**Hand-over after the visit: wastegate actuator for a 7-litre diesel turbocharger**

The customer builds turbochargers and needs an air-driven wastegate actuator, complete with its mounting. It holds the exhaust flap shut, then opens it as boost rises. Volume is 50,000 a year, for new units and spares. A failed one is replaced whole. Cost aim: 9 euros, ready to fit.

**Function**
- With no boost, pull the flap's lever shut with at least 180 N.
- Stay shut up to 1.1 bar boost; give 8 mm of travel at the lever by 2.2 bar (gauge, no exhaust force on the flap).
- Proof pressure 3 bar. Exhaust pulses can pull the lever with 450 N.
- The fitter matches it to the lever once and locks it. Opening pressure must be settable in steps of 0.05 bar or finer.

**What it fits**
- Two M8 bolts, 44 mm apart, in a row square to the line of pull; the nearer one is 24 mm to the side of that line. The mounting face is parallel to the line, 26.5 mm from it, and the casting ends 15 mm past the bolt row on the side away from the lever.
- The lever's 6 mm pin is parallel to the bolts and keeps its own clip. With the flap shut it lies 86 mm from the bolt row along the line of pull; castings vary by 3 mm either way. It can sit up to 4 mm off the line, in the plane of the lever's swing.
- Rubber hose, 5 to 6 mm bore, arriving from the bolts' side, 12 degrees off the mounting face and turned away from it.

**Room and surroundings**
- 85 mm diameter round the line of pull, apart from whatever reaches the bolts. At most 110 mm from the bolt row on the side away from the lever.
- Mass up to 700 g.
- 160 °C around the actuator, with salt spray, oil mist in the boost air and constant shaking. The turbine housing, the main heat source, lies beyond the pin and within 80 mm of the line of pull.

**Design reasoning**

**Force, area and travel**

I start with the flap. It needs 180 N to stay shut and must not move below 1.1 bar. I aim for 213 N and 1.25 bar, so the air must act on 213 / 0.125 = 1,700 mm².

The lever needs 8 mm. I want 2 mm of reserve at the shut end, so that the flap closes on its own seat and not on a stop inside the actuator. A leaning rod also reaches its outer stop early. I settle on 12 mm of stroke, of which 10 mm move the flap.

A flat diaphragm is the simple answer. The hot side needs a shield about 13 mm wider than the can, so 85 mm leaves a can of some 71 mm, clamped at about 60 mm. For the same area the free ring is 13.4 mm wide. Moving it 6 mm each way stretches it to 14.7 mm, nearly 10%, which a weave won't give. Moulded slack would cure that, but then the area changes with travel.

I choose a rolling diaphragm: a deep fold between a 42.6 mm piston and a 50.6 mm bore. The mean diameter is 46.6 mm, the area is 17.1 cm², and it stays constant along the stroke.

The fold's pull is 0.3 MPa × 4 mm / 2 = 0.6 N/mm at proof pressure. An aramid ply of 0.25 mm on the spring side carries it. The rubber is silicone, in a fluorosilicone compound for the oil mist; nitrile would harden at 160 °C. It is 0.6 mm thick, the thinnest that our moulder fills, so the wall is 0.85 mm. That is stiffer than I'd like, and the 4 mm gap gives it room to roll.

The spring is 3.8 mm stainless 301 wire, 35.6 mm outside, with 5 active coils: 73,000 × 3.8⁴ / (8 × 31.8³ × 5) = 11.8 N/mm. From 60 mm free it is fitted at 44 mm, giving 189 N; 2 mm further out it gives 213 N. At the outer stop it gives 331 N, or 1.94 bar, at about 575 MPa. Its solid length is 7 × 3.8 = 26.6 mm, against 32 mm at the stop.

**Closing the can**

Screws would make the can repairable, but nobody repairs it. They would also widen the edge from 61 to about 72 mm, and the shield with it, past 85 mm. So the 1 mm shell's rim is rolled over the cap. This also saves the price of the screws, which helps toward the 9 euros.

The crimp mustn't decide how hard the rubber is squeezed. The cap has a 2.1 mm skirt that stands steel on steel in a groove of the shell. The diaphragm's bead hooks behind a crest beside it and is always squeezed 0.4 mm, which is 22% over the crest. At 3 bar the cap lifts with at most 0.3 × π/4 × 56.5² = 750 N, or 4 N per mm of rim.

At rest off the engine, a rubber ring on the diaphragm lies against the cap. Air would then reach only the 22 mm circle inside it, and the bench test would need 189 N / 384 mm² = 4.9 bar to start the piston. Three ribs pressed into the cap form channels that lead air past the ring.

The hose must turn sideways. Above the cap's boss only 28 mm of height is left, too little for a straight nipple and the hose's bend. So I bend a 6 × 0.7 mm tube, braze it into a socket in the cap, and braze in a headed barb, 7.3 mm across at its widest. The tube and barb are separate because our bender forms no tube ends.

**A rod that can lean**

A pin 4 mm off line, about 115 mm from the bearing, leans the rod 2 degrees. A ball joint at the lever would take that, but it is a bought precision part and the cost aim speaks against it. I let the whole rod lean and use a plain eye.

The bearing, in PPS-GF40 of a sliding grade, touches the rod on only 3 mm. With 0.25 mm of play that allows 4.4 degrees; a 6 mm land would allow 2.3, with almost nothing to spare. An O-ring round the bearing lets it shift sideways. Six holes of 1.6 mm let the spring side breathe away from the sliding face. The bearing sits in a cage in the spring plate, which also centres the spring.

The rod is M6, cold headed in C10C. Its spigot is riveted over piston and spring seat together. The 450 N put 450 / 19.6 = 23 MPa in the 5 mm spigot. The rod end is a 10 × 2.5 mm tube, pressed flat and pierced at one end and tapped at the other. Its eye fits the pin every half turn, so the setting moves in 0.5 mm steps: 5.9 N, or 0.035 bar. A lock nut holds it.

**Heat and the way to the bolts**

A 0.8 mm steel cup surrounds the lower can, with at least 6 mm of air beside its wall. Its 74.5 mm rim ends 14 mm below the crimp. A line from the crimp past the rim meets the pin's level about 94 mm from the axis, so the housing within 80 mm is hidden. Heat from the side still reaches the diaphragm's zone. The source lies beyond the pin, but this stays open until the zone is measured on the engine; above 160 °C the rim must rise.

The floor of the can is too thin to hold studs. A 3 mm base ring, spot welded under it, carries two countersunk M6 weld studs. They clamp shield and bracket with all-metal self-locking nuts, which suit heat and shaking.

The bracket is 4 mm S355 with a flange bent down to the mounting face. The 450 N act 24.5 mm from the flange's middle. Over the 42 mm of bend beside the can this gives 11,000 / (42 × 4² / 6) = 98 MPa. Both bolts lie to one side, so the bracket also twists; that stress is still to be worked out. The arm tapers; at full width it would weigh nearly 50 g more and use up about half of the mass margin. It runs to 103.5 mm, past the far bolt at 68 mm. That outer end carries no load and is the first place to save mass.

**Making and assembling 50,000**

Dies pay at this number. Shell, cap, piston, spring seat, spring plate and shield are drawn from DC01, with round corners and holes pierced after drawing. The base ring is blanked in S235, which welds well, with webs over 1.5 thicknesses. The bracket is blanked, bent and pierced, with its holes clear of the bend. The diaphragm is compression moulded onto its ply and the bearing is injection moulded with draft. The spring is cold coiled and its ends are ground. The steel pressings, tubes and headed parts are zinc plated, after welding or brazing where they are joined. Studs, nuts, O-ring and braze ring are bought.

Nipple and barb are brazed to the cap in one furnace pass. The studs are welded into the base ring, and the ring to the shell. Piston and seat are riveted to the rod. Bearing, spring plate and spring go into the shell, then the rod, held down in a guarded fixture. The diaphragm and cap follow, and the rim is rolled. Shield, bracket and nuts come next, then lock nut and rod end.

**Check against the brief**

- Closing pull 180 N: met cold, 213 N.
- Shut to 1.1 bar: met cold, 1.25 bar. The spring can lose 12% of its force before this fails. Its loss at 160 °C must be calculated, and the preload raised if it is more. Open by 2.2 bar: met, 8 mm at 1.80 bar.
- Travel 8 mm: met, 10 mm; 9.2 mm with the pin 4 mm off line.
- Setting steps of 0.05 bar: met, 0.035 bar. Each half turn toward higher pressure costs 0.5 mm of travel.
- Pin distance ±3 mm: met, 5.8 mm shorter to 6 mm longer than the 85.7 mm nominal.
- Pin 4 mm off line: met. The rod leans 3 degrees from 2 to 10 mm of stroke, less at the stops. On one side the 2 degrees that the pin needs take about 1 mm of the fold's 4 mm gap, so the diaphragm's life test must include it.
- Bolts, pin and hose: met, with 9 mm holes, a 6.2 mm eye and the 7.3 mm barb.
- Diameter 85 mm: met by the shield, 74.5 mm. The bracket's end past the far bolt lies outside and must be cut back, unless the customer has room for it. The shield begins 22 mm past the bolt row, clear of the casting's end at 15 mm. Height 110 mm: met, 99.5 mm to the top of the barb.
- Mass 700 g: to be tested; I estimate 600 g.
- 3 bar and 450 N: to be tested, with the piston's blows on the shell's step, since 450 N overcomes the spring's 331 N.
- 160 °C, spray, oil mist and shaking: to be tested, above all the thick diaphragm wall and the overhung bracket.
- 9 euros: not costed. The crimp, the pressings and the flattened-tube eye serve it.

design.py (build123d, millimetres) builds the pieces and their assembly, and ends with product, the parts list, where each made piece names the folder of its shop programs. Its other words: bodies: what moves as one, the first standing still; joins: how the copies of a body hold; joints: a tree, each at 0 in the pose drawn; after: joints that move first; holds_by: the pair that keeps a setting, or hand, or load; stops: copies that meet at the end of a range; springs: their two ends; order: each copy with the way it comes from, and how far; show: about six seconds of the product at work; stands: false if it is held, hung or bolted down; mounted: what a wall, door or bench holds; set: formed after fitting; comes_out: pulls right out; bends: pressed aside as the other moves; part_of: the larger machine; yearly: how many are made in a year; spec: the ratings, loads, sizes and flows of such a product; turn: leaves its place by turning.

FILE: design.py
"""Pneumatic wastegate actuator: a crimped can with rolling diaphragm and spring, a heat shield, a bracket and an adjustable rod."""

import math

from build123d import *


SHEET = 1  # lower shell and piston
CRISP, TIGHT, ROUND = SHEET / 2, SHEET, 2 * SHEET  # small corner radii
STROKE, ROCK = 12, 3  # the rod's travel, and the degrees that it tilts to follow the lever
THREAD, PITCH, POINT = 6, 1, 0.6  # M6 x 1 (ISO 261) on rod and studs
ROD_HOLE = 10  # lets the rod rock and the spring side breathe
FIT = 0.1  # on the diameter: the gap that the braze fills, and the cap's play in the shell's rim

# Cap: a low dome on a flange, with three ribs and a round boss, in which a socket is drawn for the nipple
DOME_D, DOME_FOOT, BOSS_D, BOSS_TOP = 44.5, 1.2, 18, 15.5
RIBS, RIB_ANGLE, RIB_W, RIB_REACH, RIB_SLOPE, RIB_R = 3, 53, 9.5, 21.5, 45, 1.8
CAP_T, DOME_H, BOSS_H, RIB_H, SOCKET_H, PORT_D = 1.2, 3.3, 2.5, 0.7, 4, 3.5

# Nipple, for rubber hose of 5 to 6 mm bore: a bent tube that stands on the socket's floor, and its barb
TUBE_D, NIPPLE_REACH, NIPPLE_ANGLE, BRAZE_WIRE = 6, 23, -12, 0.7
BARB_D, BARB_TIP, BARB_L = 7.4, 6.2, 4.5  # a piece of its own, since the bender forms no tube ends
TUBE_WALL, TUBE_BEND, NIPPLE_H, TUBE_CHAMFER = 0.7, 9, 18, 0.3
SOCKET_D, SHANK_D, SHANK_L = TUBE_D + FIT, TUBE_D - 2 * TUBE_WALL - FIT, 3  # the brazed laps: tube in cap, barb in tube

# Spring: 11.8 N/mm (G 73 GPa), from 189 N to 331 N on 17.1 cm2
# Fitted with the rod drawn out 2 mm, the flap lifts at 1.25 bar and is open, 10 mm further, at 1.94 bar
WIRE, SPRING_D, COILS, SPRING_FREE, SPRING_FITTED = 3.8, 35.6, 5, 60, 44  # stainless, against heat and spray; 370 to 575 MPa in use

# Piston, spring seat and diaphragm
PISTON_D, PISTON_H, CROWN_R, FLARE_D = 42.6, 16, 3, 46.5  # the flare lands on the shell's step at full stroke
DIMPLE_D, DIMPLE_MOUTH, DIMPLE_H = 10, 16, 3.5  # sinks the rivet head, and centres the diaphragm by its button
SEAT_T, SEAT_D, PILOT_D = 1.5, 36, 27  # seat and plate each have an upright pilot inside the spring
PLY, FOLD_DEPTH = 0.25, 11  # the fabric faces the spring and carries the pressure
SKIN = PLY + 0.6
PAD, PAD_D, PAD_W, PAD_SLOPE = 3.9, 27, 7, 75  # a ring on its crown cushions the return

# Lower shell. Its rim is rolled over the cap, and presses the cap's skirt, steel on steel, into a groove in the ledge
CRIMP_D, LIP_D = 61, 54
CAP_D = CRIMP_D - 2 * SHEET - FIT
BORE, NECK_BORE, FLOOR_R, FLOOR_HOLE = 50.6, 41, 3, 17
SKIRT_H, CREST_W = 2.1, 2.8  # both are coined; the bead, 2.3 high at its edge, hooks behind the throat of 1.4 over the crest
BEAD_D, BEAD_BORE, SQUEEZE = 55.8, 52, 0.4  # squeezed by 22% in the throat, the bead swells out toward the skirt

# Rod bearing, caged by the spring plate
PLATE_T, PLATE_D, PLATE_LIP, CAGE_H, CAGE_HOLE = 1, 40.6, 3.5, 6.6, 14
BEARING_D, BEARING_H, BEARING_WALL, HUB_D, DRAFT = 24, 6, 1.8, 11, 0.5
LAND_D, LAND_H, MOUTH_D = 6.25, 3, 6.8
VENTS, VENT_D = 6, 1.6  # the spring side breathes here, away from the sliding face
ORING_BORE, ORING_CORD, ORING_SEAT = 20, 3, 20.2  # O-ring 20 x 3, squeezed by a fifth; it lets the bearing give sideways

# Rod and rod end
ROD_L, ROD_THREAD_L, SHOULDER_D, SHOULDER_H = 118, 23, 10, 2
SPIGOT_D, SPIGOT_HOLE, RIVET_D, RIVET_H = 5, 5.2, 8, 2
END_D, END_WALL, END_L, END_FLAT, END_BLEND, END_TAP = 10, 2.5, 55, 18, 12, 20
EYE_D, EYE_EDGE = 6.2, 9  # for the 6 mm pin of the wastegate lever, whose own E-clip (DIN 6799) keeps the eye on
ENGAGED = 12  # thread in the rod end; 6 to 17.8 suits the lever's distance, and with the flap shut half a turn adds 0.035 bar

# Base ring, studs and nuts
RING_D, RING_T = 42, 3
STUD_SPAN, STUD_L, STUD_HOLE = 26, 16, 6.6  # weld studs M6, in holes to ISO 273 medium
HEAD_D, HEAD_H, SINK_D, SINK_HOLE = 9.6, 2, 10.2, 6.2  # their heads lie countersunk in the ring, under the can's floor
NUT_AF, NUT_D, NUT_H = 10, 11.6, 5.2  # ISO 4032 M6 on the rod
STUD_NUT_H = 6  # DIN 980 V M6 on the studs: all metal and self-locking, against heat and shaking

# Heat shield: a flared cup, with an air gap round the can. The turbine lies beyond the rod end, so the crimp stands in the rim's shade
SHIELD_RIM, SHIELD_D, SHIELD_DROP = 74.5, 72, 17  # the rim lies this far under the cap's flange
SHIELD_T, SHIELD_CONE, SHIELD_FLOOR, BLEND = 0.8, 29, 55, 6
DRAIN_D = 4  # two holes in its floor, clear of the base ring, let water out

# Bracket: a tapering arm, with its mounting flange bent down along the back edge
BRACKET_R = 6
ARM_BACK, ARM_HUB, ARM_REACH, ARM_TAPER, TIP_SLANT, TIP_R = 26.5, 21, 103.5, 16.5, 6, 2
GUSSET_X, GUSSET_L, GUSSET_R, GUSSET_SLOPE = 57.5, 14.5, 4, 15
BRACKET_T, FLANGE_H, FLANGE_LOW = 4, 34, 13
BOLT_X, BOLT_SPAN, BOLT_DROP, BOLT_HOLE = 46, 44, 22, 9  # for the turbocharger's two M8 bolts (ISO 273 medium)

# Heights above the underside of the can
SPRING_Z = SHEET + PLATE_T
SEAT_Z = SPRING_Z + SPRING_FITTED
GRIP = SEAT_T + SHEET  # seat and piston, riveted together
PISTON_Z = SEAT_Z + GRIP
CAP_Z = PISTON_Z + PAD - DOME_H
GROOVE_Z = CAP_Z - SKIRT_H
STEP_Z = PISTON_Z - PISTON_H - STROKE
SHIELD_Z = -RING_T - SHIELD_T
SHIELD_H = CAP_Z - SHIELD_DROP - SHIELD_Z
STUD_Z = HEAD_H - (SINK_D - THREAD) / 2
ROD_Z = SEAT_Z - DIMPLE_H
END_Z = ROD_Z - ROD_L + ENGAGED
CAN = END_L - END_Z  # the can's underside above the tip of the rod end
SOCKET_Z = DOME_H + BOSS_H - SOCKET_H  # the underside of the socket above the cap's flange
NIPPLE_Z = CAP_Z + SOCKET_Z + CAP_T
TUBE_REACH = NIPPLE_REACH - BARB_L
STUDS = [(side * STUD_SPAN / 2, 0) for side in (-1, 1)]
DRAINS = [(0, side * (RING_D + DRAIN_D) / 2) for side in (-1, 1)]
BOLTS = [(BOLT_X + side * BOLT_SPAN / 2, -BOLT_DROP) for side in (-1, 1)]

# Undersides of the drawn pieces, from the axis outward: radius, height, corner radius
CAP_PATH = [
    (0, SOCKET_Z, 0), (SOCKET_D / 2 + CAP_T, SOCKET_Z, 1.5 * CAP_T), (SOCKET_D / 2 + CAP_T, DOME_H + BOSS_H, CAP_T / 2),
    (BOSS_TOP / 2, DOME_H + BOSS_H, ROUND), (BOSS_D / 2, DOME_H, ROUND),
    (DOME_D / 2 - CAP_T, DOME_H, ROUND - CAP_T), (DOME_D / 2 - CAP_T, 0, CAP_T + DOME_FOOT),
    (CAP_D / 2 - CAP_T, 0, CAP_T / 2), (CAP_D / 2 - CAP_T, -SKIRT_H, 0)]
SEAT_PATH = [(0, -DIMPLE_H, 0), (PILOT_D / 2, -DIMPLE_H, 1.5 * SEAT_T), (PILOT_D / 2, 0, SEAT_T / 2), (SEAT_D / 2, 0, 0)]
PLATE_PATH = [
    (0, CAGE_H, 0), (PILOT_D / 2 - PLATE_T, CAGE_H, ROUND), (PILOT_D / 2 - PLATE_T, 0, 1.5 * PLATE_T),
    (PLATE_D / 2, 0, PLATE_T + TIGHT), (PLATE_D / 2, PLATE_LIP, 0)]
SHIELD_PATH = [
    (0, 0, 0), (SHIELD_FLOOR / 2, 0, FLOOR_R), (SHIELD_D / 2, SHIELD_CONE, BLEND),
    (SHIELD_D / 2, SHIELD_H - SHIELD_T, SHIELD_T), (SHIELD_RIM / 2, SHIELD_H - SHIELD_T, 0)]
# Shell and piston are sized on their upper sides, where the diaphragm lies
LEDGE_PATH = [(BORE / 2, GROOVE_Z + CREST_W, SHEET + CRISP), (BORE / 2 + CREST_W, GROOVE_Z, CRISP)]
SHELL_PATH = [
    (0, SHEET, 0), (NECK_BORE / 2, SHEET, ROUND), (NECK_BORE / 2, STEP_Z, ROUND), (BORE / 2, STEP_Z, TIGHT),
    *LEDGE_PATH, (CRIMP_D / 2 - SHEET, GROOVE_Z, CRISP)]
CRIMP_PATH = [(CRIMP_D / 2 - SHEET, CAP_Z + CAP_T, 1.5 * CAP_T), (LIP_D / 2, CAP_Z + CAP_T, 0)]
CROWN = [(DIMPLE_MOUTH / 2, 0, ROUND), (PISTON_D / 2, 0, CROWN_R)]
PISTON_PATH = [
    (0, -DIMPLE_H, 0), (DIMPLE_D / 2, -DIMPLE_H, ROUND), *CROWN,
    (PISTON_D / 2, SHEET - PISTON_H, CRISP), (FLARE_D / 2, SHEET - PISTON_H, 0)]
FOLD = (BORE - PISTON_D) / 4 - 0.05
BUTTON_H, BUTTON_D = DIMPLE_H - RIVET_H, DIMPLE_D + (DIMPLE_MOUTH - DIMPLE_D) * RIVET_H / DIMPLE_H
DIAPHRAGM_PATH = [
    (0, -BUTTON_H, 0), (BUTTON_D / 2, -BUTTON_H, TIGHT), *CROWN,
    (PISTON_D / 2, -FOLD_DEPTH - FOLD, FOLD), (BORE / 2, -FOLD_DEPTH - FOLD, FOLD),
    *[(r, z - PISTON_Z, corner) for r, z, corner in LEDGE_PATH]]

UP = (Align.CENTER, Align.CENTER, Align.MIN)
DOWN = (Align.CENTER, Align.CENTER, Align.MAX)


def beside(path, distance):
    """The path that runs at this distance on the left of another."""
    ways = [math.atan2(b[1] - a[1], b[0] - a[0]) for a, b in zip(path, path[1:])]
    for (r, z, corner), before, after in zip(path, [ways[0], *ways], [*ways, ways[-1]]):
        half = math.remainder(after - before, math.tau) / 2
        mitre = distance / math.cos(half)
        yield r - mitre * math.sin(before + half), z + mitre * math.cos(before + half), corner - distance * math.copysign(1, half)


def wall(path, thickness):
    """Section of an even wall on the left of a path with round corners; on its right if the thickness is negative."""
    with BuildSketch(Plane.XZ) as section:
        with BuildLine():
            near = FilletPolyline([p[:2] for p in path], radius=[p[2] for p in path[1:-1]])
            path = list(beside(path, thickness))
            far = FilletPolyline([p[:2] for p in path], radius=[p[2] for p in path[1:-1]])
            Line(near @ 0, far @ 0)
            Line(near @ 1, far @ 1)
        make_face()
    return section.sketch


def ribs(inset):
    """The cap's radial ribs; inset by the sheet, the channels under them, which lead the air over the resting diaphragm."""
    foot, side = DOME_H + RIB_H - inset, inset * math.tan(math.radians(RIB_SLOPE / 2))
    with BuildPart() as rib:
        with Locations((0, 0, foot)):
            Cone(RIB_REACH - side, RIB_REACH - side - CAP_T / math.tan(math.radians(RIB_SLOPE)), CAP_T, align=UP)
        fillet(rib.edges().sort_by(Axis.Z)[-1], RIB_R - inset)
        with BuildSketch(Plane.YZ) as section, Locations((0, foot)):
            Trapezoid(RIB_W - 2 * side, CAP_T, RIB_SLOPE, align=(Align.CENTER, Align.MIN))
            fillet(section.vertices().group_by(Axis.Y)[-1], RIB_R - inset)
        extrude(amount=DOME_D, mode=Mode.INTERSECT)
        Hole(BOSS_D / 2 - side)
    return PolarLocations(0, RIBS, RIB_ANGLE) * rib.part


def make_cap():
    with BuildPart() as cap:
        revolve(wall(CAP_PATH, CAP_T), Axis.Z)
        fillet(cap.edges().filter_by(GeomType.CIRCLE).group_by(Axis.Z)[0].sort_by(SortBy.RADIUS)[-1], CRISP)
        add(ribs(0))
        add(ribs(CAP_T), mode=Mode.SUBTRACT)
        Hole(PORT_D / 2)
    return cap.part


def make_nipple():
    with BuildPart() as tube:
        with BuildLine(Plane.XZ):
            FilletPolyline((0, 0), (0, NIPPLE_H), (TUBE_REACH, NIPPLE_H), radius=TUBE_BEND)
        with BuildSketch():
            Circle(TUBE_D / 2)
            Circle(TUBE_D / 2 - TUBE_WALL, mode=Mode.SUBTRACT)
        sweep()
        chamfer([end.outer_wire().edge() for end in tube.faces().filter_by(GeomType.PLANE)], TUBE_CHAMFER)
    return tube.part


def make_barb():
    with BuildPart() as barb:
        Cone(BARB_D / 2, BARB_TIP / 2, BARB_L, align=UP)
        fillet(barb.edges().filter_by(GeomType.CIRCLE), CRISP)
        Cylinder(SHANK_D / 2, SHANK_L, align=DOWN)
        Hole(PORT_D / 2)
    return barb.part


def make_braze_ring():  # drawn before it melts into a fillet round the tube
    with BuildPart() as ring:
        Torus((SOCKET_D + BRAZE_WIRE) / 2, BRAZE_WIRE / 2)
    return ring.part


def make_lower_shell(rim=CRIMP_PATH):
    with BuildPart() as shell:
        revolve(wall(SHELL_PATH + rim, -SHEET), Axis.Z)
        Hole(FLOOR_HOLE / 2)
    return shell.part


def make_fabric_ply():
    with BuildPart() as ply:
        revolve(wall(DIAPHRAGM_PATH, PLY), Axis.Z)
        Cylinder(BEAD_D / 2, 2 * PISTON_H, mode=Mode.INTERSECT)
    return ply.part


def make_diaphragm():
    with BuildPart() as diaphragm:
        with BuildSketch(Plane.XZ):
            Polygon((0, -BUTTON_H), (BUTTON_D / 2, -BUTTON_H), (DIMPLE_MOUTH / 2 + ROUND, SKIN), (0, SKIN), align=None)
            with Locations((PAD_D / 2, PAD / 2)):
                Trapezoid(PAD_W, PAD, PAD_SLOPE)
            with Locations((BEAD_BORE / 2, GROOVE_Z - PISTON_Z)):  # the bead, before the crimp squeezes it
                Rectangle((BEAD_D - BEAD_BORE) / 2, SKIRT_H + SQUEEZE, align=Align.MIN)
        revolve(axis=Axis.Z)
        revolve(wall(DIAPHRAGM_PATH, -SHEET), Axis.Z, mode=Mode.SUBTRACT)
        revolve(wall(DIAPHRAGM_PATH, SKIN), Axis.Z)
        Cylinder(BEAD_D / 2, 2 * PISTON_H, mode=Mode.INTERSECT)
        add(make_fabric_ply(), mode=Mode.SUBTRACT)
    return diaphragm.part


def make_piston():
    with BuildPart() as piston:
        revolve(wall(PISTON_PATH, -SHEET), Axis.Z)
        Hole(SPIGOT_HOLE / 2)
    return piston.part


def make_spring_seat():
    with BuildPart() as seat:
        revolve(wall(SEAT_PATH, SEAT_T), Axis.Z)
        Hole(SPIGOT_HOLE / 2)
    return seat.part


def make_spring():
    with BuildPart() as spring:
        Cylinder(SPRING_D / 2, SPRING_FITTED, align=UP)
        Hole(SPRING_D / 2 - WIRE)
    return spring.part


def make_spring_plate():
    with BuildPart() as plate:
        revolve(wall(PLATE_PATH, PLATE_T), Axis.Z)
        Hole(CAGE_HOLE / 2)
    return plate.part


def make_rod_bearing():
    with BuildPart() as bearing:
        Cylinder(BEARING_D / 2, BEARING_WALL, align=UP)
        with BuildSketch(Plane.XY.offset(BEARING_WALL)):  # the O-ring's seat, and the hub
            Circle(ORING_SEAT / 2)
            Circle(ORING_SEAT / 2 - BEARING_WALL, mode=Mode.SUBTRACT)
            Circle(HUB_D / 2)
        extrude(amount=BEARING_H - BEARING_WALL, taper=DRAFT)
        fillet(bearing.edges().filter_by(GeomType.CIRCLE).group_by(Axis.Z)[1].sort_by(SortBy.RADIUS)[:-1], CRISP)
        Hole(LAND_D / 2)
        Cone(MOUTH_D / 2, LAND_D / 2, (BEARING_H - LAND_H) / 2, align=UP, mode=Mode.SUBTRACT)  # the bore flares both ways from its land
        with Locations((0, 0, BEARING_H)):
            Cone(LAND_D / 2, MOUTH_D / 2, (BEARING_H - LAND_H) / 2, align=DOWN, mode=Mode.SUBTRACT)
        with PolarLocations((HUB_D + ORING_SEAT) / 4 - BEARING_WALL / 2, VENTS):
            Hole(VENT_D / 2)
    return bearing.part


def make_o_ring():
    with BuildPart() as ring:
        Torus((ORING_BORE + ORING_CORD) / 2, ORING_CORD / 2)
    return ring.part


def make_rod(head_d=RIVET_D, head_h=RIVET_H, head_r=TIGHT):
    with BuildPart() as rod:
        Cylinder(THREAD / 2, ROD_L, align=DOWN)
        chamfer(rod.edges().sort_by(Axis.Z)[0], POINT)
        Cylinder(SHOULDER_D / 2, SHOULDER_H, align=DOWN)
        fillet(rod.edges().filter_by(GeomType.CIRCLE).group_by(Axis.Z)[-2], CRISP)
        Cylinder(SPIGOT_D / 2, GRIP, align=UP)
        with Locations((0, 0, GRIP)):
            Cylinder(head_d / 2, head_h, align=UP)
        fillet(rod.edges().sort_by(Axis.Z)[-1], head_r)
    return rod.part


def make_rod_end():
    r, spread = END_D / 2, (math.pi * (END_D - END_WALL) / 2 + END_WALL) / 2  # the tube widens where it is pressed shut
    flat = END_FLAT - END_L
    sleeve = flat + END_BLEND
    with BuildPart() as end:
        with BuildSketch(Plane.XZ):
            Polygon((0, -END_L), (spread, -END_L), (spread, flat), (r, sleeve), (r, 0), (r - END_WALL, 0), (r - END_WALL, sleeve), (0, flat), align=None)
        revolve(axis=Axis.Z)
        with BuildSketch(Plane.YZ):
            Polygon((END_WALL, -END_L), (END_D, -END_L), (END_D, sleeve), (r, sleeve), (END_WALL, flat), align=None)
            mirror(about=Plane.YZ)
        extrude(amount=END_D, both=True, mode=Mode.SUBTRACT)
        Hole(THREAD / 2, END_TAP)
        with Locations(Plane.XZ), Locations((0, EYE_EDGE - END_L)):
            Hole(EYE_D / 2)
    return end.part


def make_base_ring():
    with BuildPart() as ring:
        Cylinder(RING_D / 2, RING_T, align=UP)
        Hole(ROD_HOLE / 2)
        with Locations((0, 0, RING_T)), Locations(*STUDS):
            CounterSinkHole(SINK_HOLE / 2, SINK_D / 2, counter_sink_angle=90)
    return ring.part


def make_heat_shield():
    with BuildPart() as shield:
        revolve(wall(SHIELD_PATH, SHIELD_T), Axis.Z)
        Hole(ROD_HOLE / 2)
        with Locations(*STUDS):
            Hole(STUD_HOLE / 2)
        with Locations(*DRAINS):
            Hole(DRAIN_D / 2)
    return shield.part


def bracket_form(inset):
    """All that lies under the bracket's outer face, with bend and gusset; inset by the thickness, under its inner face."""
    size = 3 * ARM_REACH
    with BuildPart() as form:
        with Locations((0, ARM_BACK - inset, -inset)):
            Box(size, size, size, align=(Align.CENTER, Align.MAX, Align.MAX))
        fillet(form.edges().group_by(Axis.Z)[-1].sort_by(Axis.Y)[-1], BRACKET_R + BRACKET_T - inset)
        with Locations(Location((GUSSET_X, ARM_BACK - GUSSET_L, 0), (90 - GUSSET_SLOPE, 0, 0))), Locations((0, GUSSET_R)):
            Cylinder(GUSSET_R + inset, size, mode=Mode.SUBTRACT)
    return form.part


def make_bracket():
    taper = math.radians(ARM_TAPER)
    heel, toe = [(x, x * math.tan(taper) - ARM_HUB / math.cos(taper)) for x in (-ARM_HUB, ARM_REACH)]
    tip = ARM_REACH - (ARM_BACK - toe[1]) * math.tan(math.radians(TIP_SLANT))
    with BuildPart() as bracket:
        with BuildSketch() as arm:
            Polygon(heel, toe, (tip, ARM_BACK), (-ARM_HUB, ARM_BACK), align=None)
            fillet(arm.vertices().sort_by(Axis.Y)[0], ARM_HUB)
            fillet(arm.vertices().sort_by(Axis.X)[-1], TIP_R)
        extrude(amount=-FLANGE_H)
        with BuildSketch(Plane.XZ) as flange:
            Polygon((-ARM_HUB, 0), (-ARM_HUB, -FLANGE_LOW), (ARM_HUB, -FLANGE_H), (ARM_REACH + BRACKET_T - FLANGE_H, -FLANGE_H),
                    (ARM_REACH, -BRACKET_T), (ARM_REACH, 0), align=None)
            fillet(flange.vertices().group_by(Axis.Y)[1], BRACKET_T)
            fillet(flange.vertices().group_by(Axis.Y)[0], FLANGE_H - BOLT_DROP)
        extrude(amount=ARM_BACK, both=True, mode=Mode.INTERSECT)
        add(bracket_form(0), mode=Mode.INTERSECT)
        add(bracket_form(BRACKET_T), mode=Mode.SUBTRACT)
        Hole(ROD_HOLE / 2)
        with Locations(*STUDS):
            Hole(STUD_HOLE / 2)
        with Locations(Plane.XZ), Locations(*BOLTS):
            Hole(BOLT_HOLE / 2)
    return bracket.part


def make_stud():  # as welded: the projections under its head have melted away
    with BuildPart() as stud:
        Cylinder(HEAD_D / 2, HEAD_H, align=DOWN)
        chamfer(stud.edges().sort_by(Axis.Z)[0], (HEAD_D - THREAD) / 2)
        Cylinder(THREAD / 2, STUD_L, align=DOWN)
        chamfer(stud.edges().sort_by(Axis.Z)[0], POINT)
    return stud.part


def make_nut(height=STUD_NUT_H):  # the pinched crown of a self-locking nut is left out
    with BuildPart() as nut:
        Cylinder(NUT_D / 2, height, align=UP)
        chamfer(nut.edges().filter_by(GeomType.CIRCLE), POINT)
        with BuildSketch():
            RegularPolygon(NUT_AF / 2, 6, major_radius=False)
        extrude(amount=height, mode=Mode.INTERSECT)
        Hole(THREAD / 2)
    return nut.part

if __name__ == "__main__":
    stud, nut = make_stud(), make_nut()
    socket = Location((0, 0, CAN + NIPPLE_Z), (0, 0, NIPPLE_ANGLE))
    assembly = Compound(children=[
        Location((0, 0, CAN + SHIELD_Z)) * make_bracket(),  # Bracket-1
        Location((0, 0, CAN + SHIELD_Z)) * make_heat_shield(),  # Heat shield-1
        Location((0, 0, CAN - RING_T)) * make_base_ring(),  # Base ring-1
        *[Location((x, y, CAN + STUD_Z)) * stud for x, y in STUDS],  # Stud
        *[Location((x, y, CAN + SHIELD_Z - BRACKET_T - STUD_NUT_H)) * nut for x, y in STUDS],  # Nut
        Location((0, 0, CAN)) * make_lower_shell(),  # Lower shell-1
        Location((0, 0, CAN + SHEET)) * make_rod_bearing(),  # Rod bearing-1
        Location((0, 0, CAN + SHEET + BEARING_WALL + ORING_CORD / 2)) * make_o_ring(),  # O-ring-1
        Location((0, 0, CAN + SHEET)) * make_spring_plate(),  # Spring plate-1
        Location((0, 0, CAN + SPRING_Z)) * make_spring(),  # Spring-1
        Location((0, 0, CAN + SEAT_Z)) * make_spring_seat(),  # Spring seat-1
        Location((0, 0, CAN + PISTON_Z)) * make_piston(),  # Piston-1
        Location((0, 0, CAN + ROD_Z)) * make_rod(),  # Rod-1
        Location((0, 0, CAN + PISTON_Z)) * make_fabric_ply(),  # Fabric ply-1
        Location((0, 0, CAN + PISTON_Z)) * make_diaphragm(),  # Diaphragm-1
        Location((0, 0, CAN + CAP_Z)) * make_cap(),  # Cap-1
        socket * make_nipple(),  # Nipple-1
        socket * Location((0, 0, SOCKET_H - BRAZE_WIRE / 4)) * make_braze_ring(),  # Braze ring-1
        socket * Location((TUBE_REACH, 0, NIPPLE_H), (0, 90, 0)) * make_barb(),  # Barb-1
        Location((0, 0, CAN + END_Z)) * make_nut(NUT_H),  # Lock nut-1
        Location((0, 0, CAN + END_Z)) * make_rod_end(),  # Rod end-1
    ])

CLEAR_ZINC, YELLOW_ZINC, ROSY_ZINC = "zinc steel", "#cdc69b zinc steel", "#d2b4a0 zinc steel"
ABOVE, BELOW = [0, 0, 1], [0, 0, -1]
TURN = 360 / PITCH  # degrees a millimetre on the rod's thread
SLACK = (ROD_THREAD_L - ENGAGED - NUT_H) * TURN  # the lock nut, run back to the end of the thread
LONGEST = (THREAD - ENGAGED) * TURN  # the rod end, run out until one diameter of thread is left
TEST_BAR, FLAP_PULL = 3, 450  # test pressure, and the rated pull on the rod in newtons
PIVOT = [0, 0, CAN + SHEET + BEARING_H / 2 + STROKE / 2]  # the point of the rod that lies in the bearing's land at mid stroke
HOSE = Vector(1, 0, 0).rotate(Axis.Z, NIPPLE_ANGLE)
INLET = Vector(0, 0, CAN + NIPPLE_Z + NIPPLE_H) + HOSE * (NIPPLE_REACH - 1)

product = {
    "name": "Wastegate actuator",
    "yearly": 50000,
    "part_of": "turbocharger",
    "stands": False,
    "mounted": ["Bracket-1"],
    "pieces": {
        "Bracket": {"folder": "bracket", "material": "structural steel S355", "finish": CLEAR_ZINC},
        "Heat shield": {"folder": "heat_shield", "material": "steel DC01", "finish": CLEAR_ZINC, "inside": "black paint"},
        "Base ring": {"folder": "base_ring", "material": "mild steel S235", "finish": CLEAR_ZINC},
        "Lower shell": {"folder": "lower_shell", "material": "steel DC01", "finish": CLEAR_ZINC, "set": True},
        "Cap": {"folder": "cap", "material": "steel DC01", "finish": YELLOW_ZINC},
        "Nipple": {"folder": "nipple", "material": "mild steel S235", "finish": ROSY_ZINC},  # it shares the cap's iridescent passivate
        "Barb": {"folder": "barb", "material": "cold-heading steel C10C", "finish": ROSY_ZINC},
        "Fabric ply": {"folder": "fabric_ply", "material": "fabric", "finish": "#d8c27a fabric"},  # aramid
        "Diaphragm": {"folder": "diaphragm", "material": "silicone", "finish": "#a5452f rubber"},  # a fluorosilicone compound, against oil mist
        "Piston": {"folder": "piston", "material": "steel DC01", "finish": CLEAR_ZINC},
        "Spring seat": {"folder": "spring_seat", "material": "steel DC01", "finish": CLEAR_ZINC},
        "Spring": {"folder": "spring", "material": "stainless spring steel 301", "finish": "stainless steel"},
        "Spring plate": {"folder": "spring_plate", "material": "steel DC01", "finish": CLEAR_ZINC},
        "Rod bearing": {"folder": "rod_bearing", "material": "PPS-GF40", "finish": "#5a4632 plastic"},  # a sliding grade, with PTFE
        "Rod": {"folder": "rod", "material": "cold-heading steel C10C", "finish": CLEAR_ZINC, "set": True,
                "threads": [{"male": True, "d": THREAD, "pitch": PITCH, "from": [0, 0, -ROD_L], "to": [0, 0, ROD_THREAD_L - ROD_L]}]},
        "Rod end": {"folder": "rod_end", "material": "mild steel S235", "finish": CLEAR_ZINC,
                    "threads": [{"male": False, "d": THREAD, "pitch": PITCH, "from": [0, 0, 0], "to": [0, 0, -END_TAP]}]},
        "Braze ring": {"bought": f"copper brazing ring {SOCKET_D} x {BRAZE_WIRE}", "material": "copper", "finish": ROSY_ZINC},
        "O-ring": {"bought": f"ORING {ORING_BORE}x{ORING_CORD}", "material": "rubber FKM"},
        "Stud": {"bought": f"countersunk projection weld stud M{THREAD}x{STUD_L}, unplated", "material": "steel", "finish": CLEAR_ZINC,
                 "threads": [{"male": True, "d": THREAD, "pitch": PITCH, "from": [0, 0, -HEAD_H - 2 * PITCH], "to": [0, 0, -STUD_L]}]},
        "Nut": {"bought": f"all-metal self-locking hexagon nut DIN 980 V M{THREAD}", "material": "steel", "finish": CLEAR_ZINC,
                "threads": [{"male": False, "d": THREAD, "pitch": PITCH, "from": [0, 0, 0], "to": [0, 0, STUD_NUT_H]}]},
        "Lock nut": {"bought": f"ISO4032 M{THREAD}"},
    },
    "bodies": {"can": ["Bracket-1"], "rod": ["Rod-1", "Piston-1", "Spring seat-1"], "lock nut": ["Lock nut-1"], "rod end": ["Rod end-1"]},
    "joins": [
        ["Nipple-1", "Cap-1", "solder"], ["Braze ring-1", "Nipple-1", "solder"], ["Barb-1", "Nipple-1", "solder"],  # copper brazed in one furnace pass
        ["Stud-1", "Base ring-1", "weld"], ["Stud-2", "Base ring-1", "weld"],  # projection welded under their heads, and plated with the shell
        ["Base ring-1", "Lower shell-1", "weld"],  # spot welded
        ["Rod-1", "Piston-1", "stake"], ["Rod-1", "Spring seat-1", "stake"],  # one rivet head clamps both to the shoulder
        ["Diaphragm-1", "Fabric ply-1", "overmould"],  # the rubber is cured into the weave
        ["Lower shell-1", "Cap-1", "crimp"],  # with the diaphragm's bead between them
    ],
    "joints": [
        # The rod rocks every way, always about the bearing's land: 3 degrees or more from 2 to 10 mm of stroke, less at the stops
        {"name": "stroke", "type": "turn-slide", "on": "can", "moves": "rod", "at": PIVOT, "axis": BELOW,
         "about": [0, 1, 0], "range": {"slide": [0, STROKE], "turn": [-ROCK, ROCK]}, "after": {"stroke.slide": STROKE / 2}},
        # The nut runs from the thread's end out to the longest setting; with the rod end off it comes off too
        {"name": "lock", "type": "screw", "on": "rod", "moves": "lock nut", "at": [0, 0, CAN + END_Z], "axis": ABOVE, "pitch": PITCH,
         "range": [LONGEST, SLACK], "after": {"length": LONGEST}},
        {"name": "length", "type": "screw", "on": "rod", "moves": "rod end", "at": [0, 0, CAN + END_Z], "axis": ABOVE, "pitch": PITCH,
         "range": [-ENGAGED * TURN, SLACK], "comes_out": True, "after": {"lock": SLACK}, "holds_by": ["Lock nut-1", "Rod end-1"]},
    ],
    "stops": [
        {"joint": "stroke.slide", "at": 0, "between": ["Piston-1", "Fabric ply-1"]},  # the diaphragm's pad lies on the cap; in use the flap seats 2 mm sooner
        {"joint": "stroke.slide", "at": STROKE, "between": ["Piston-1", "Lower shell-1"]},
        {"joint": "length", "at": SLACK, "between": ["Rod end-1", "Lock nut-1"]},
    ],
    "springs": [{"copy": "Spring-1", "from": ["can", [0, 0, CAN + SPRING_Z]], "to": ["rod", [0, 0, CAN + SEAT_Z]]}],
    "bends": [["Diaphragm-1", "Piston-1"], ["Fabric ply-1", "Piston-1"]],  # its crown drives the piston and travels with it, while the fold rolls half as far
    "order": [
        {"group": "cap", "steps": [
            {"put": ["Cap-1"]}, {"put": ["Braze ring-1"], "from": ABOVE, "travel": 10}, {"put": ["Nipple-1"], "from": ABOVE, "travel": 15},
            {"put": ["Barb-1"], "from": HOSE, "travel": 25}]},
        {"group": "piston", "steps": [
            {"put": ["Rod-1"]}, {"put": ["Spring seat-1"], "from": ABOVE, "travel": 15}, {"put": ["Piston-1"], "from": ABOVE, "travel": 35}]},
        {"group": "bearing", "steps": [{"put": ["Rod bearing-1"]}, {"put": ["O-ring-1"], "from": ABOVE, "travel": 10}]},
        {"group": "diaphragm", "steps": [{"put": ["Fabric ply-1"]}, {"put": ["Diaphragm-1"], "from": ABOVE, "travel": 25}]},
        {"put": ["Base ring-1"]},
        {"put": ["Stud-1", "Stud-2"], "from": ABOVE, "travel": 20},
        {"put": ["Lower shell-1"], "from": ABOVE, "travel": 35},
        {"put": ["@bearing"], "from": ABOVE, "travel": 80},
        {"put": ["Spring plate-1"], "from": ABOVE, "travel": 105},
        {"put": ["Spring-1"], "from": ABOVE, "travel": 120},  # it goes in at its free length; a fixture holds the rod down until the crimp is shut
        {"put": ["@piston"], "from": ABOVE, "travel": 135},
        {"put": ["@diaphragm"], "from": ABOVE, "travel": 195},
        {"put": ["@cap"], "from": ABOVE, "travel": 240},
        {"put": ["Heat shield-1"], "from": BELOW, "travel": 110},
        {"put": ["Bracket-1"], "from": BELOW, "travel": 130},
        {"put": ["Nut-1", "Nut-2"], "from": BELOW, "travel": 145},
        {"put": ["Lock nut-1"], "from": BELOW, "travel": 120},
        {"put": ["Rod end-1"], "from": BELOW, "travel": 130},
    ],
    "show": [
        {"move": {"stroke.slide": STROKE}, "seconds": 1.5},
        {"move": {"stroke.slide": 0}, "seconds": 1.2},
        {"move": {"stroke.slide": STROKE / 2, "stroke.turn": ROCK / 2}, "seconds": 1},
        {"move": {"stroke.slide": STROKE, "stroke.turn": 0}, "seconds": 1},
        {"move": {"stroke.slide": 0}, "seconds": 1.3},
    ],
    "spec": {
        "loads": [{"in": "Cap-1", "bar": TEST_BAR}, {"on": "Rod end-1", "newtons": FLAP_PULL, "way": BELOW, "at": [0, 0, EYE_EDGE]}],
        "flows": [
            # The chamber has one mouth: the air ends in the diaphragm's fold, and leaves as it came
            {"of": "air", "bar": TEST_BAR, "in": INLET, "out": [(BORE + PISTON_D) / 4, 0, CAN + PISTON_Z - FOLD_DEPTH / 2]},
            # The spring side breathes along the rod
            {"of": "air", "bar": 0, "in": [ROD_HOLE, 0, CAN + STEP_Z], "out": [(ROD_HOLE + THREAD) / 4, 0, CAN + SHIELD_Z]},
        ],
        "mates": [["Bracket-1", f"holes {BOLT_SPAN}"]],
    },
}
